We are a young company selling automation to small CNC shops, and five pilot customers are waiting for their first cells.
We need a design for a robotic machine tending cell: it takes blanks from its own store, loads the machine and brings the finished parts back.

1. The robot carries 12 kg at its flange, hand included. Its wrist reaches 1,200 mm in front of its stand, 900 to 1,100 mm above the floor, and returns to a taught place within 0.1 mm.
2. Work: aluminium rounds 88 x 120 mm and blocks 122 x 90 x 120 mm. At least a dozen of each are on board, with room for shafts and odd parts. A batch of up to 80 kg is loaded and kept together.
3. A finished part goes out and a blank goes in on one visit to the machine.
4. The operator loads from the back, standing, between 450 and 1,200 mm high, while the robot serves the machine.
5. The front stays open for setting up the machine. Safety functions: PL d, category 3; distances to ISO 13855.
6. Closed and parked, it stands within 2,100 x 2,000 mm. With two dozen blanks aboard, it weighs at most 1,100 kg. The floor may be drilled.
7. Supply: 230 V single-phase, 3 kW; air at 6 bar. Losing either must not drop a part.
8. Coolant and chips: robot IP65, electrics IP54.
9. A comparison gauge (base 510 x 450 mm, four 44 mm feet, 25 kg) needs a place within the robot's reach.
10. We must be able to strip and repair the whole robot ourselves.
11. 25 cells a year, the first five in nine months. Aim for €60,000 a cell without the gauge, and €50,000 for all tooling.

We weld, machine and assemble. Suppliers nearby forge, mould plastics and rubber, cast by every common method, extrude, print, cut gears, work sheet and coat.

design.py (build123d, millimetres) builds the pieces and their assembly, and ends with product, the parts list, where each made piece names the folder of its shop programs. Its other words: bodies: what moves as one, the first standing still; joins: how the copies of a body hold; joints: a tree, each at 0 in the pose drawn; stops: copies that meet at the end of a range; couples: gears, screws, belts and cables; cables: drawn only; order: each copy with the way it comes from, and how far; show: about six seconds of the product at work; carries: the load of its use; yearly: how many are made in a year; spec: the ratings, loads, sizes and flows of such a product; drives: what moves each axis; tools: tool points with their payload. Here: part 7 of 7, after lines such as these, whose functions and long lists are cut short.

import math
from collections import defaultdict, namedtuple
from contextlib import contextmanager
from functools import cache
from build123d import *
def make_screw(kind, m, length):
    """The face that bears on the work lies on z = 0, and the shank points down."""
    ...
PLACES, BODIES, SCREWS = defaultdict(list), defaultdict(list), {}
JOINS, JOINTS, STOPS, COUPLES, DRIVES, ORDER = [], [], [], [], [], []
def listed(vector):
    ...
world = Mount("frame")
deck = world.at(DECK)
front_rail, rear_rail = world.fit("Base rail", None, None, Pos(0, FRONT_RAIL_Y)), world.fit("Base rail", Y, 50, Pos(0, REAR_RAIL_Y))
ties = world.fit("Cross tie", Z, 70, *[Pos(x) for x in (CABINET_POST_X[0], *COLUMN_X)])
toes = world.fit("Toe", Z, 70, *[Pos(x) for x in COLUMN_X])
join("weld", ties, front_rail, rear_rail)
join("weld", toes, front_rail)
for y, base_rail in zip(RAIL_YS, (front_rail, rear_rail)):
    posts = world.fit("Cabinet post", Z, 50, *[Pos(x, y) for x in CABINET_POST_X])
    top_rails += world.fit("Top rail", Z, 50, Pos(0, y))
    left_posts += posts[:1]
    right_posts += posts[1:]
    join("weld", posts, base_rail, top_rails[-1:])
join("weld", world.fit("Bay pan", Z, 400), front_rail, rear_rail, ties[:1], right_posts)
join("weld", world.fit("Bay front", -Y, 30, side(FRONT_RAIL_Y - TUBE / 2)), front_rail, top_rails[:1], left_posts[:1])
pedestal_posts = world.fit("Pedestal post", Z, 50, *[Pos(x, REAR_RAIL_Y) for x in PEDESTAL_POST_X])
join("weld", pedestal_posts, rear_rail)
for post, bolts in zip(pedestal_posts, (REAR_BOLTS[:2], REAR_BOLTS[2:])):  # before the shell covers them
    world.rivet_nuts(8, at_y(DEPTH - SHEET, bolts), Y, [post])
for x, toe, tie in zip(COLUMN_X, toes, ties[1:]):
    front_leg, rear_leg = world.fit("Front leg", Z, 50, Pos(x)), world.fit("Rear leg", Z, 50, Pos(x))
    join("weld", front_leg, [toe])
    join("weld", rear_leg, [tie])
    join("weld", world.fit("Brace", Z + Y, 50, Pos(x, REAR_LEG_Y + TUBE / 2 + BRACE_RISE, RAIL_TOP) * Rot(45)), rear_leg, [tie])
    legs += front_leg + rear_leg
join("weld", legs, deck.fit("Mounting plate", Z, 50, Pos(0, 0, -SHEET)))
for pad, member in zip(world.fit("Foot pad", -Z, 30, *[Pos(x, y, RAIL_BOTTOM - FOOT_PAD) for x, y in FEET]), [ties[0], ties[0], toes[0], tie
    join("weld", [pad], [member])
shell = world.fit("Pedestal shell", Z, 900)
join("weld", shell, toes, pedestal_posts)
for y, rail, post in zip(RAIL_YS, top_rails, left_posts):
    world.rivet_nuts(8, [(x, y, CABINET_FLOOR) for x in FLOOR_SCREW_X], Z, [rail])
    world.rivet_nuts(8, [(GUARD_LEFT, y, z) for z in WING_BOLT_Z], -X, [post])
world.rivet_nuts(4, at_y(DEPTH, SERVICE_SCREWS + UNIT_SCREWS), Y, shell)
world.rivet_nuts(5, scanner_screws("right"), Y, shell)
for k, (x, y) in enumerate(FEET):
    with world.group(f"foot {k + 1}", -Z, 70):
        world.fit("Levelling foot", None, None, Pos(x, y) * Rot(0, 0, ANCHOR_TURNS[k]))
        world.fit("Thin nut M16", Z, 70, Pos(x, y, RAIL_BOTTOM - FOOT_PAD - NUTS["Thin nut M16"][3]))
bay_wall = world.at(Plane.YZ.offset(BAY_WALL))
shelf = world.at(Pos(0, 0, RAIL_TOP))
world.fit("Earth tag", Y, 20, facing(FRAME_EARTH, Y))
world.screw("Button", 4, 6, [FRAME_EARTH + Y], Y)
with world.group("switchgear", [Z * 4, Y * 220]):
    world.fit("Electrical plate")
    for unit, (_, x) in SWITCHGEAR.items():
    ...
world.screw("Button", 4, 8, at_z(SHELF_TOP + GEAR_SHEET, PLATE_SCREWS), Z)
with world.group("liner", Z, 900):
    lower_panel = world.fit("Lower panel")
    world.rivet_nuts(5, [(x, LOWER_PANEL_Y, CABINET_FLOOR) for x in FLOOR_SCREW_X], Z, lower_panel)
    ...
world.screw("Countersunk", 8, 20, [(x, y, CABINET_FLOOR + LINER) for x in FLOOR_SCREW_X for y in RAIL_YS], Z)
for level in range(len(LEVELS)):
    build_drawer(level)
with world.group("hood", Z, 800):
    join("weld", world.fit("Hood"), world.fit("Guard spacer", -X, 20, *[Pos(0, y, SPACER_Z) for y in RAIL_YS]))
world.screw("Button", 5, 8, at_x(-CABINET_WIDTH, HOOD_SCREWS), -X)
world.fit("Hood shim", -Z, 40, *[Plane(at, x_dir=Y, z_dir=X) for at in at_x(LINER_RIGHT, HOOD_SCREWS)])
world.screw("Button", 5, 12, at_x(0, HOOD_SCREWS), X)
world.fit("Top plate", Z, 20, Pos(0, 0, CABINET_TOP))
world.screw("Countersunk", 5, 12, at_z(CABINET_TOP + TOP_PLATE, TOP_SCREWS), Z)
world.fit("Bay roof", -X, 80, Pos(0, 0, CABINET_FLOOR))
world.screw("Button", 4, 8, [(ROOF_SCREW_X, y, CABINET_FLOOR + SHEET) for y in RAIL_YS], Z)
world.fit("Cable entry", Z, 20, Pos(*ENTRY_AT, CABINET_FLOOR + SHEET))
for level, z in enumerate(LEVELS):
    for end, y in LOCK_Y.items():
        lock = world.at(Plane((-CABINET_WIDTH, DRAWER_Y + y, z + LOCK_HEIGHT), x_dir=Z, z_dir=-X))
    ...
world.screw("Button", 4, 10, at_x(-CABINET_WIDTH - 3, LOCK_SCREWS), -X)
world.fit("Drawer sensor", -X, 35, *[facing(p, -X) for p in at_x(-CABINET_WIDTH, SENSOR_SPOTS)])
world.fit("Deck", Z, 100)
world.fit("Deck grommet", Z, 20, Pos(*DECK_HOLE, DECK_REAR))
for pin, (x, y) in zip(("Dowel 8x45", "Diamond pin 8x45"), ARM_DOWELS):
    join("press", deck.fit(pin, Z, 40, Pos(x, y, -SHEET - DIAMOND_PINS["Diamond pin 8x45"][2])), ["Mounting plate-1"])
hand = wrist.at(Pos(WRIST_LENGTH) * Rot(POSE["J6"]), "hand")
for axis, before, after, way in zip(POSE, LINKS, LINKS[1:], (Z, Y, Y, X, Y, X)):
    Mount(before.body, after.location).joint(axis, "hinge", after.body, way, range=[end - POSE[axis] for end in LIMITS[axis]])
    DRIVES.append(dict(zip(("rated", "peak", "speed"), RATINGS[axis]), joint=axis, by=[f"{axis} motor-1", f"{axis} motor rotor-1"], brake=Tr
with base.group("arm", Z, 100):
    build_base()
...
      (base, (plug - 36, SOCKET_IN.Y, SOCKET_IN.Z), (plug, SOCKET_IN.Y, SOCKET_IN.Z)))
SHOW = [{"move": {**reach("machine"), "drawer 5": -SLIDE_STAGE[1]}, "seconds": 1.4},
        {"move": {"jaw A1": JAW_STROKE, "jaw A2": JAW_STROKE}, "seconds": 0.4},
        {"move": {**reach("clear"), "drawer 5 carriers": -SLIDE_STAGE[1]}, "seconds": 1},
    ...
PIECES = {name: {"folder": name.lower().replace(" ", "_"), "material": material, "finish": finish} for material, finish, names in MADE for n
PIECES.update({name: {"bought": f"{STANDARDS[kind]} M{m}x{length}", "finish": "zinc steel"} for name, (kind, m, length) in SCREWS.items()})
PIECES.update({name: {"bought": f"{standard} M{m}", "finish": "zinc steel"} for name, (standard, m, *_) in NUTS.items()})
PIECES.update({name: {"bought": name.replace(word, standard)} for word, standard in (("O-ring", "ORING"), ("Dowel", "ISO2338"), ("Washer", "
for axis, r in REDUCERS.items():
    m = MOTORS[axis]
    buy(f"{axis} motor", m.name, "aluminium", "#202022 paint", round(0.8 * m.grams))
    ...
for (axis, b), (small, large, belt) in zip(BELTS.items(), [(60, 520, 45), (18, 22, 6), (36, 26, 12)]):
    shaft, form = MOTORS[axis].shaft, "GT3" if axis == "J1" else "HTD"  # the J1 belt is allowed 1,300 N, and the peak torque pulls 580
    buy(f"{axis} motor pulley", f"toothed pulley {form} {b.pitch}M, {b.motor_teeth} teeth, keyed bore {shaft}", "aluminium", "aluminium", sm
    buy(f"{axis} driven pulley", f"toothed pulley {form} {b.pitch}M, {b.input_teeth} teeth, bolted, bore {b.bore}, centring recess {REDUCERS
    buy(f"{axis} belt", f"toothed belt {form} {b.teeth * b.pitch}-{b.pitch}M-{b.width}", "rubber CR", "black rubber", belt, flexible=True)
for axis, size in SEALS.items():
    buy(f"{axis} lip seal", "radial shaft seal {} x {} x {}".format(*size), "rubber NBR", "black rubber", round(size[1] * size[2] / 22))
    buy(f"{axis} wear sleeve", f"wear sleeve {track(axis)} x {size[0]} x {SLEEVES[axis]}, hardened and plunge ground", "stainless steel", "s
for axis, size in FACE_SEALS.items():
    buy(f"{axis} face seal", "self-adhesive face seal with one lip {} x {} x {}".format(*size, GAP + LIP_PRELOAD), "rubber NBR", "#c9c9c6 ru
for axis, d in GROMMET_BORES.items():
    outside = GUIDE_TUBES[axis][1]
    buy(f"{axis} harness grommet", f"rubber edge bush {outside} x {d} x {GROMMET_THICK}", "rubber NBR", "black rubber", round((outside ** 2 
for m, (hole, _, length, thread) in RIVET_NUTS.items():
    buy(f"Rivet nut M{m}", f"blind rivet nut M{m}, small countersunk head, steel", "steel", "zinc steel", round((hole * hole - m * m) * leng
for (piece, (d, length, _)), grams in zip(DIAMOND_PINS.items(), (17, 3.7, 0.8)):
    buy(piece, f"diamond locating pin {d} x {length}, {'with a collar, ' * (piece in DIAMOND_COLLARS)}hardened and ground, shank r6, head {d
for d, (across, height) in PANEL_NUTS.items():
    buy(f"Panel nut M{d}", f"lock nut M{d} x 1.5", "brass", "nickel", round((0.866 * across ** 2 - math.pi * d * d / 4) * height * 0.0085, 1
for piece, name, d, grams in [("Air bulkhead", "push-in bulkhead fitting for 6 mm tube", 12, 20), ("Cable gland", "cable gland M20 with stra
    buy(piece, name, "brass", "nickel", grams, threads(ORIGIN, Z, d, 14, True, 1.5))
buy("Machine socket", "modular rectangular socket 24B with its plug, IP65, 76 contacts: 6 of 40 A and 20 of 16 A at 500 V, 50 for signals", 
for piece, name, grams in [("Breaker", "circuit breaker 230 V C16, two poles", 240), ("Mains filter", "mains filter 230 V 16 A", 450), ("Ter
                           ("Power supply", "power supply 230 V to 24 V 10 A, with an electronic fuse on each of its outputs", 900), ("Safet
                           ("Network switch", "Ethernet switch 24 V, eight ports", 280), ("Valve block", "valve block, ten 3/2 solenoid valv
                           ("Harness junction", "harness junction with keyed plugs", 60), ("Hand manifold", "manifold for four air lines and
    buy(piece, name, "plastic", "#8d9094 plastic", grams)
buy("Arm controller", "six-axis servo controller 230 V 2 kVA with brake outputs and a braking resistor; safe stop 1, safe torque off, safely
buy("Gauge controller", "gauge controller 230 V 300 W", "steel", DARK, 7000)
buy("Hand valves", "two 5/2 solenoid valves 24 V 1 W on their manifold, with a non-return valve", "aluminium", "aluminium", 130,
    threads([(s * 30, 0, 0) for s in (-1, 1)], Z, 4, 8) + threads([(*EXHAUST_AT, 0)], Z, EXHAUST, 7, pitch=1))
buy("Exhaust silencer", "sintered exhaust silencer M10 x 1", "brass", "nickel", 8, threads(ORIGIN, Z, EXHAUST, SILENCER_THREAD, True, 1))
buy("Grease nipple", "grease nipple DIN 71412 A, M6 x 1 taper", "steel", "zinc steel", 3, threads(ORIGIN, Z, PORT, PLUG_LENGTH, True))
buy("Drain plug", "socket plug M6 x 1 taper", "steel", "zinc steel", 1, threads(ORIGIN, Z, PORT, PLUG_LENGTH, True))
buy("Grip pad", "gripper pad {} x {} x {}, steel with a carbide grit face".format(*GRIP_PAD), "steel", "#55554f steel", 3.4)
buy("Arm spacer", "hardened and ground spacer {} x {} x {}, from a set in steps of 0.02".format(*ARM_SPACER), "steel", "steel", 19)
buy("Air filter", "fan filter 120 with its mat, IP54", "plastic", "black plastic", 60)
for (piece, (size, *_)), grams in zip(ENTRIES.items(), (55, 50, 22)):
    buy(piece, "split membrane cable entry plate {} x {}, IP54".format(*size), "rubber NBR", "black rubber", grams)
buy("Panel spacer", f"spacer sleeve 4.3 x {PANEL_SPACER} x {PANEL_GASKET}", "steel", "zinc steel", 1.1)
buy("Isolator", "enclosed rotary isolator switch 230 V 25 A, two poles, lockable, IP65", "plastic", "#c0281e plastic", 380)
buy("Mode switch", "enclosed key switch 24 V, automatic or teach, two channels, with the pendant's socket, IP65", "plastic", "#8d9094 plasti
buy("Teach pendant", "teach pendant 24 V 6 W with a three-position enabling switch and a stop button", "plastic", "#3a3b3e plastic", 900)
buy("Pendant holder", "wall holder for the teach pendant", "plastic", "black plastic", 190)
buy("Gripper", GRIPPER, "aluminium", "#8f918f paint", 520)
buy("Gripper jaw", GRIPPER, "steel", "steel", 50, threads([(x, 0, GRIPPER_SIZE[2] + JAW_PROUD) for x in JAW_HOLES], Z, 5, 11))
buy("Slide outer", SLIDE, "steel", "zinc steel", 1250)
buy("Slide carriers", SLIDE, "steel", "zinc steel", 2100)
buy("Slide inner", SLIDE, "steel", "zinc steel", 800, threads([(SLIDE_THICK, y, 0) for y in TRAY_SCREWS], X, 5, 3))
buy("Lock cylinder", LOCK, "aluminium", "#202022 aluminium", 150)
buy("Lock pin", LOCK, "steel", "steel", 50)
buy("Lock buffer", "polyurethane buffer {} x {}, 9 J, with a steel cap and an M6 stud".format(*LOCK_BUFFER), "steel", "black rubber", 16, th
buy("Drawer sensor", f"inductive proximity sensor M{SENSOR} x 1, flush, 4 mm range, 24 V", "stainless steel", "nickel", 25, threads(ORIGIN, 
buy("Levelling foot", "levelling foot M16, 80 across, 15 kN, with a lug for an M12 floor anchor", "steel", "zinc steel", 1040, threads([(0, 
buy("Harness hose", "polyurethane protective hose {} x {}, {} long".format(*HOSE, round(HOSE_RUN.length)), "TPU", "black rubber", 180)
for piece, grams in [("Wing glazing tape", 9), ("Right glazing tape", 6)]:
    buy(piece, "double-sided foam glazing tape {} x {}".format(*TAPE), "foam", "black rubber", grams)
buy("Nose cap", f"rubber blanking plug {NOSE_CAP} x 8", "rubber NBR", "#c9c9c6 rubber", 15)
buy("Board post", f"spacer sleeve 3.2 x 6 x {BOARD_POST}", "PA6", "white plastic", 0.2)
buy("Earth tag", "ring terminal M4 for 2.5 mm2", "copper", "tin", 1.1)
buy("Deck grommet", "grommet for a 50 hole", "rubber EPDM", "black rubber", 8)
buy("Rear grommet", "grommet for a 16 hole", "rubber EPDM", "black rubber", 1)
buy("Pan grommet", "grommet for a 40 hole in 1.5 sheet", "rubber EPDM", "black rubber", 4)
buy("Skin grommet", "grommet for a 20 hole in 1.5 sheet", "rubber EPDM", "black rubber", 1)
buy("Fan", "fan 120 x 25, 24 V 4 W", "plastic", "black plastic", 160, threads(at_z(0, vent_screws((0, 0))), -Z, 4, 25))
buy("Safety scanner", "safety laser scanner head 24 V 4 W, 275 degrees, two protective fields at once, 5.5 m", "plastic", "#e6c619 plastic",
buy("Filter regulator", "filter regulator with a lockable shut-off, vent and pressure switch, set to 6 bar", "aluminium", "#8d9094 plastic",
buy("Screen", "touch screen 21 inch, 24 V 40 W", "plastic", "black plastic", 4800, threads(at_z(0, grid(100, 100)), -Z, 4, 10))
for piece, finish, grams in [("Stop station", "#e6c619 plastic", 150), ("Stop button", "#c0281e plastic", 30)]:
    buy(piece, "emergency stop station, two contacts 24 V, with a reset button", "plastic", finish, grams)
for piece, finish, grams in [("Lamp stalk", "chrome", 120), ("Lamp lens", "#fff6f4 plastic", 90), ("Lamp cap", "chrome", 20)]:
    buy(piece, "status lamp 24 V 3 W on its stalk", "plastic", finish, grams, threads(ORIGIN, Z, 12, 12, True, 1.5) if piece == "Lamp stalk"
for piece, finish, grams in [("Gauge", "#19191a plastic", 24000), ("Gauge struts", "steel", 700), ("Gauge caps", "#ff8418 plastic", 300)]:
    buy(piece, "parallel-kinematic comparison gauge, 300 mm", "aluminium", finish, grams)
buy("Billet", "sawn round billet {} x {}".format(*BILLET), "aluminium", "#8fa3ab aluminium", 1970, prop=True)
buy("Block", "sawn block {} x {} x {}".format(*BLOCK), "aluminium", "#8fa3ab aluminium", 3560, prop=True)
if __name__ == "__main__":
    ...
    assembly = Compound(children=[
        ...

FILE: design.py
        *[place * piece for piece in [make_screw("Button", 8, 10)] for place in PLACES["Button screw M8x10"]],  # Button screw M8x10
        *[place * piece for piece in [make_screw("Button", 8, 20)] for place in PLACES["Button screw M8x20"]],  # Button screw M8x20
        *[place * piece for piece in [make_screw("Cap", 3, 12)] for place in PLACES["Cap screw M3x12"]],  # Cap screw M3x12
        *[place * piece for piece in [make_screw("Cap", 4, 5)] for place in PLACES["Cap screw M4x5"]],  # Cap screw M4x5
        *[place * piece for piece in [make_screw("Cap", 4, 10)] for place in PLACES["Cap screw M4x10"]],  # Cap screw M4x10
        *[place * piece for piece in [make_screw("Cap", 4, 12)] for place in PLACES["Cap screw M4x12"]],  # Cap screw M4x12
        *[place * piece for piece in [make_screw("Cap", 4, 16)] for place in PLACES["Cap screw M4x16"]],  # Cap screw M4x16
        *[place * piece for piece in [make_screw("Cap", 4, 20)] for place in PLACES["Cap screw M4x20"]],  # Cap screw M4x20
        *[place * piece for piece in [make_screw("Cap", 4, 25)] for place in PLACES["Cap screw M4x25"]],  # Cap screw M4x25
        *[place * piece for piece in [make_screw("Cap", 4, 50)] for place in PLACES["Cap screw M4x50"]],  # Cap screw M4x50
        *[place * piece for piece in [make_screw("Cap", 4, 60)] for place in PLACES["Cap screw M4x60"]],  # Cap screw M4x60
        *[place * piece for piece in [make_screw("Cap", 5, 12)] for place in PLACES["Cap screw M5x12"]],  # Cap screw M5x12
        *[place * piece for piece in [make_screw("Cap", 5, 20)] for place in PLACES["Cap screw M5x20"]],  # Cap screw M5x20
        *[place * piece for piece in [make_screw("Cap", 5, 25)] for place in PLACES["Cap screw M5x25"]],  # Cap screw M5x25
        *[place * piece for piece in [make_screw("Cap", 5, 35)] for place in PLACES["Cap screw M5x35"]],  # Cap screw M5x35
        *[place * piece for piece in [make_screw("Cap", 5, 40)] for place in PLACES["Cap screw M5x40"]],  # Cap screw M5x40
        *[place * piece for piece in [make_screw("Cap", 6, 12)] for place in PLACES["Cap screw M6x12"]],  # Cap screw M6x12
        *[place * piece for piece in [make_screw("Cap", 6, 16)] for place in PLACES["Cap screw M6x16"]],  # Cap screw M6x16
        *[place * piece for piece in [make_screw("Cap", 6, 20)] for place in PLACES["Cap screw M6x20"]],  # Cap screw M6x20
        *[place * piece for piece in [make_screw("Cap", 6, 25)] for place in PLACES["Cap screw M6x25"]],  # Cap screw M6x25
        *[place * piece for piece in [make_screw("Cap", 6, 30)] for place in PLACES["Cap screw M6x30"]],  # Cap screw M6x30
        *[place * piece for piece in [make_screw("Cap", 8, 30)] for place in PLACES["Cap screw M8x30"]],  # Cap screw M8x30
        *[place * piece for piece in [make_screw("Cap", 8, 35)] for place in PLACES["Cap screw M8x35"]],  # Cap screw M8x35
        *[place * piece for piece in [make_screw("Cap", 10, 30)] for place in PLACES["Cap screw M10x30"]],  # Cap screw M10x30
        *[place * piece for piece in [make_screw("Cap", 10, 35)] for place in PLACES["Cap screw M10x35"]],  # Cap screw M10x35
        *[place * piece for piece in [make_screw("Cap", 10, 40)] for place in PLACES["Cap screw M10x40"]],  # Cap screw M10x40
        *[place * piece for piece in [make_screw("Cap", 10, 50)] for place in PLACES["Cap screw M10x50"]],  # Cap screw M10x50
        *[place * piece for piece in [make_screw("Cap", 12, 55)] for place in PLACES["Cap screw M12x55"]],  # Cap screw M12x55
        *[place * piece for piece in [make_screw("Countersunk", 4, 10)] for place in PLACES["Countersunk screw M4x10"]],  # Countersunk screw M4x10
        *[place * piece for piece in [make_screw("Countersunk", 5, 8)] for place in PLACES["Countersunk screw M5x8"]],  # Countersunk screw M5x8
        *[place * piece for piece in [make_screw("Countersunk", 5, 12)] for place in PLACES["Countersunk screw M5x12"]],  # Countersunk screw M5x12
        *[place * piece for piece in [make_screw("Countersunk", 5, 16)] for place in PLACES["Countersunk screw M5x16"]],  # Countersunk screw M5x16
        *[place * piece for piece in [make_screw("Countersunk", 8, 20)] for place in PLACES["Countersunk screw M8x20"]],  # Countersunk screw M8x20
        *[place * piece for piece in [make_screw("Set", 4, 4)] for place in PLACES["Set screw M4x4"]],  # Set screw M4x4
    ])

product = {
    "name": "Robotic machine tending cell",
    "yearly": 25,
    "pieces": PIECES,
    "bodies": dict(BODIES),
    "joins": JOINS,
    "joints": JOINTS,
    "stops": STOPS,
    "couples": COUPLES,
    "drives": DRIVES,
    "tools": [{"on": "Tool flange-1", "at": listed(hand.point()), "payload_kg": 12}],  # the rating at the flange, of which the tool takes 2.6
    "cables": CABLES,
    "order": ORDER,
    "show": SHOW,
    "carries": [{"on": ["Tray-1"], "newtons": 800}],  # each tray is rated so; this one stands right out
    "spec": {"grams": 890000, "volts": 230, "watts": 3000},  # the mass is an estimate: 800 kg and 90 kg of billets
}
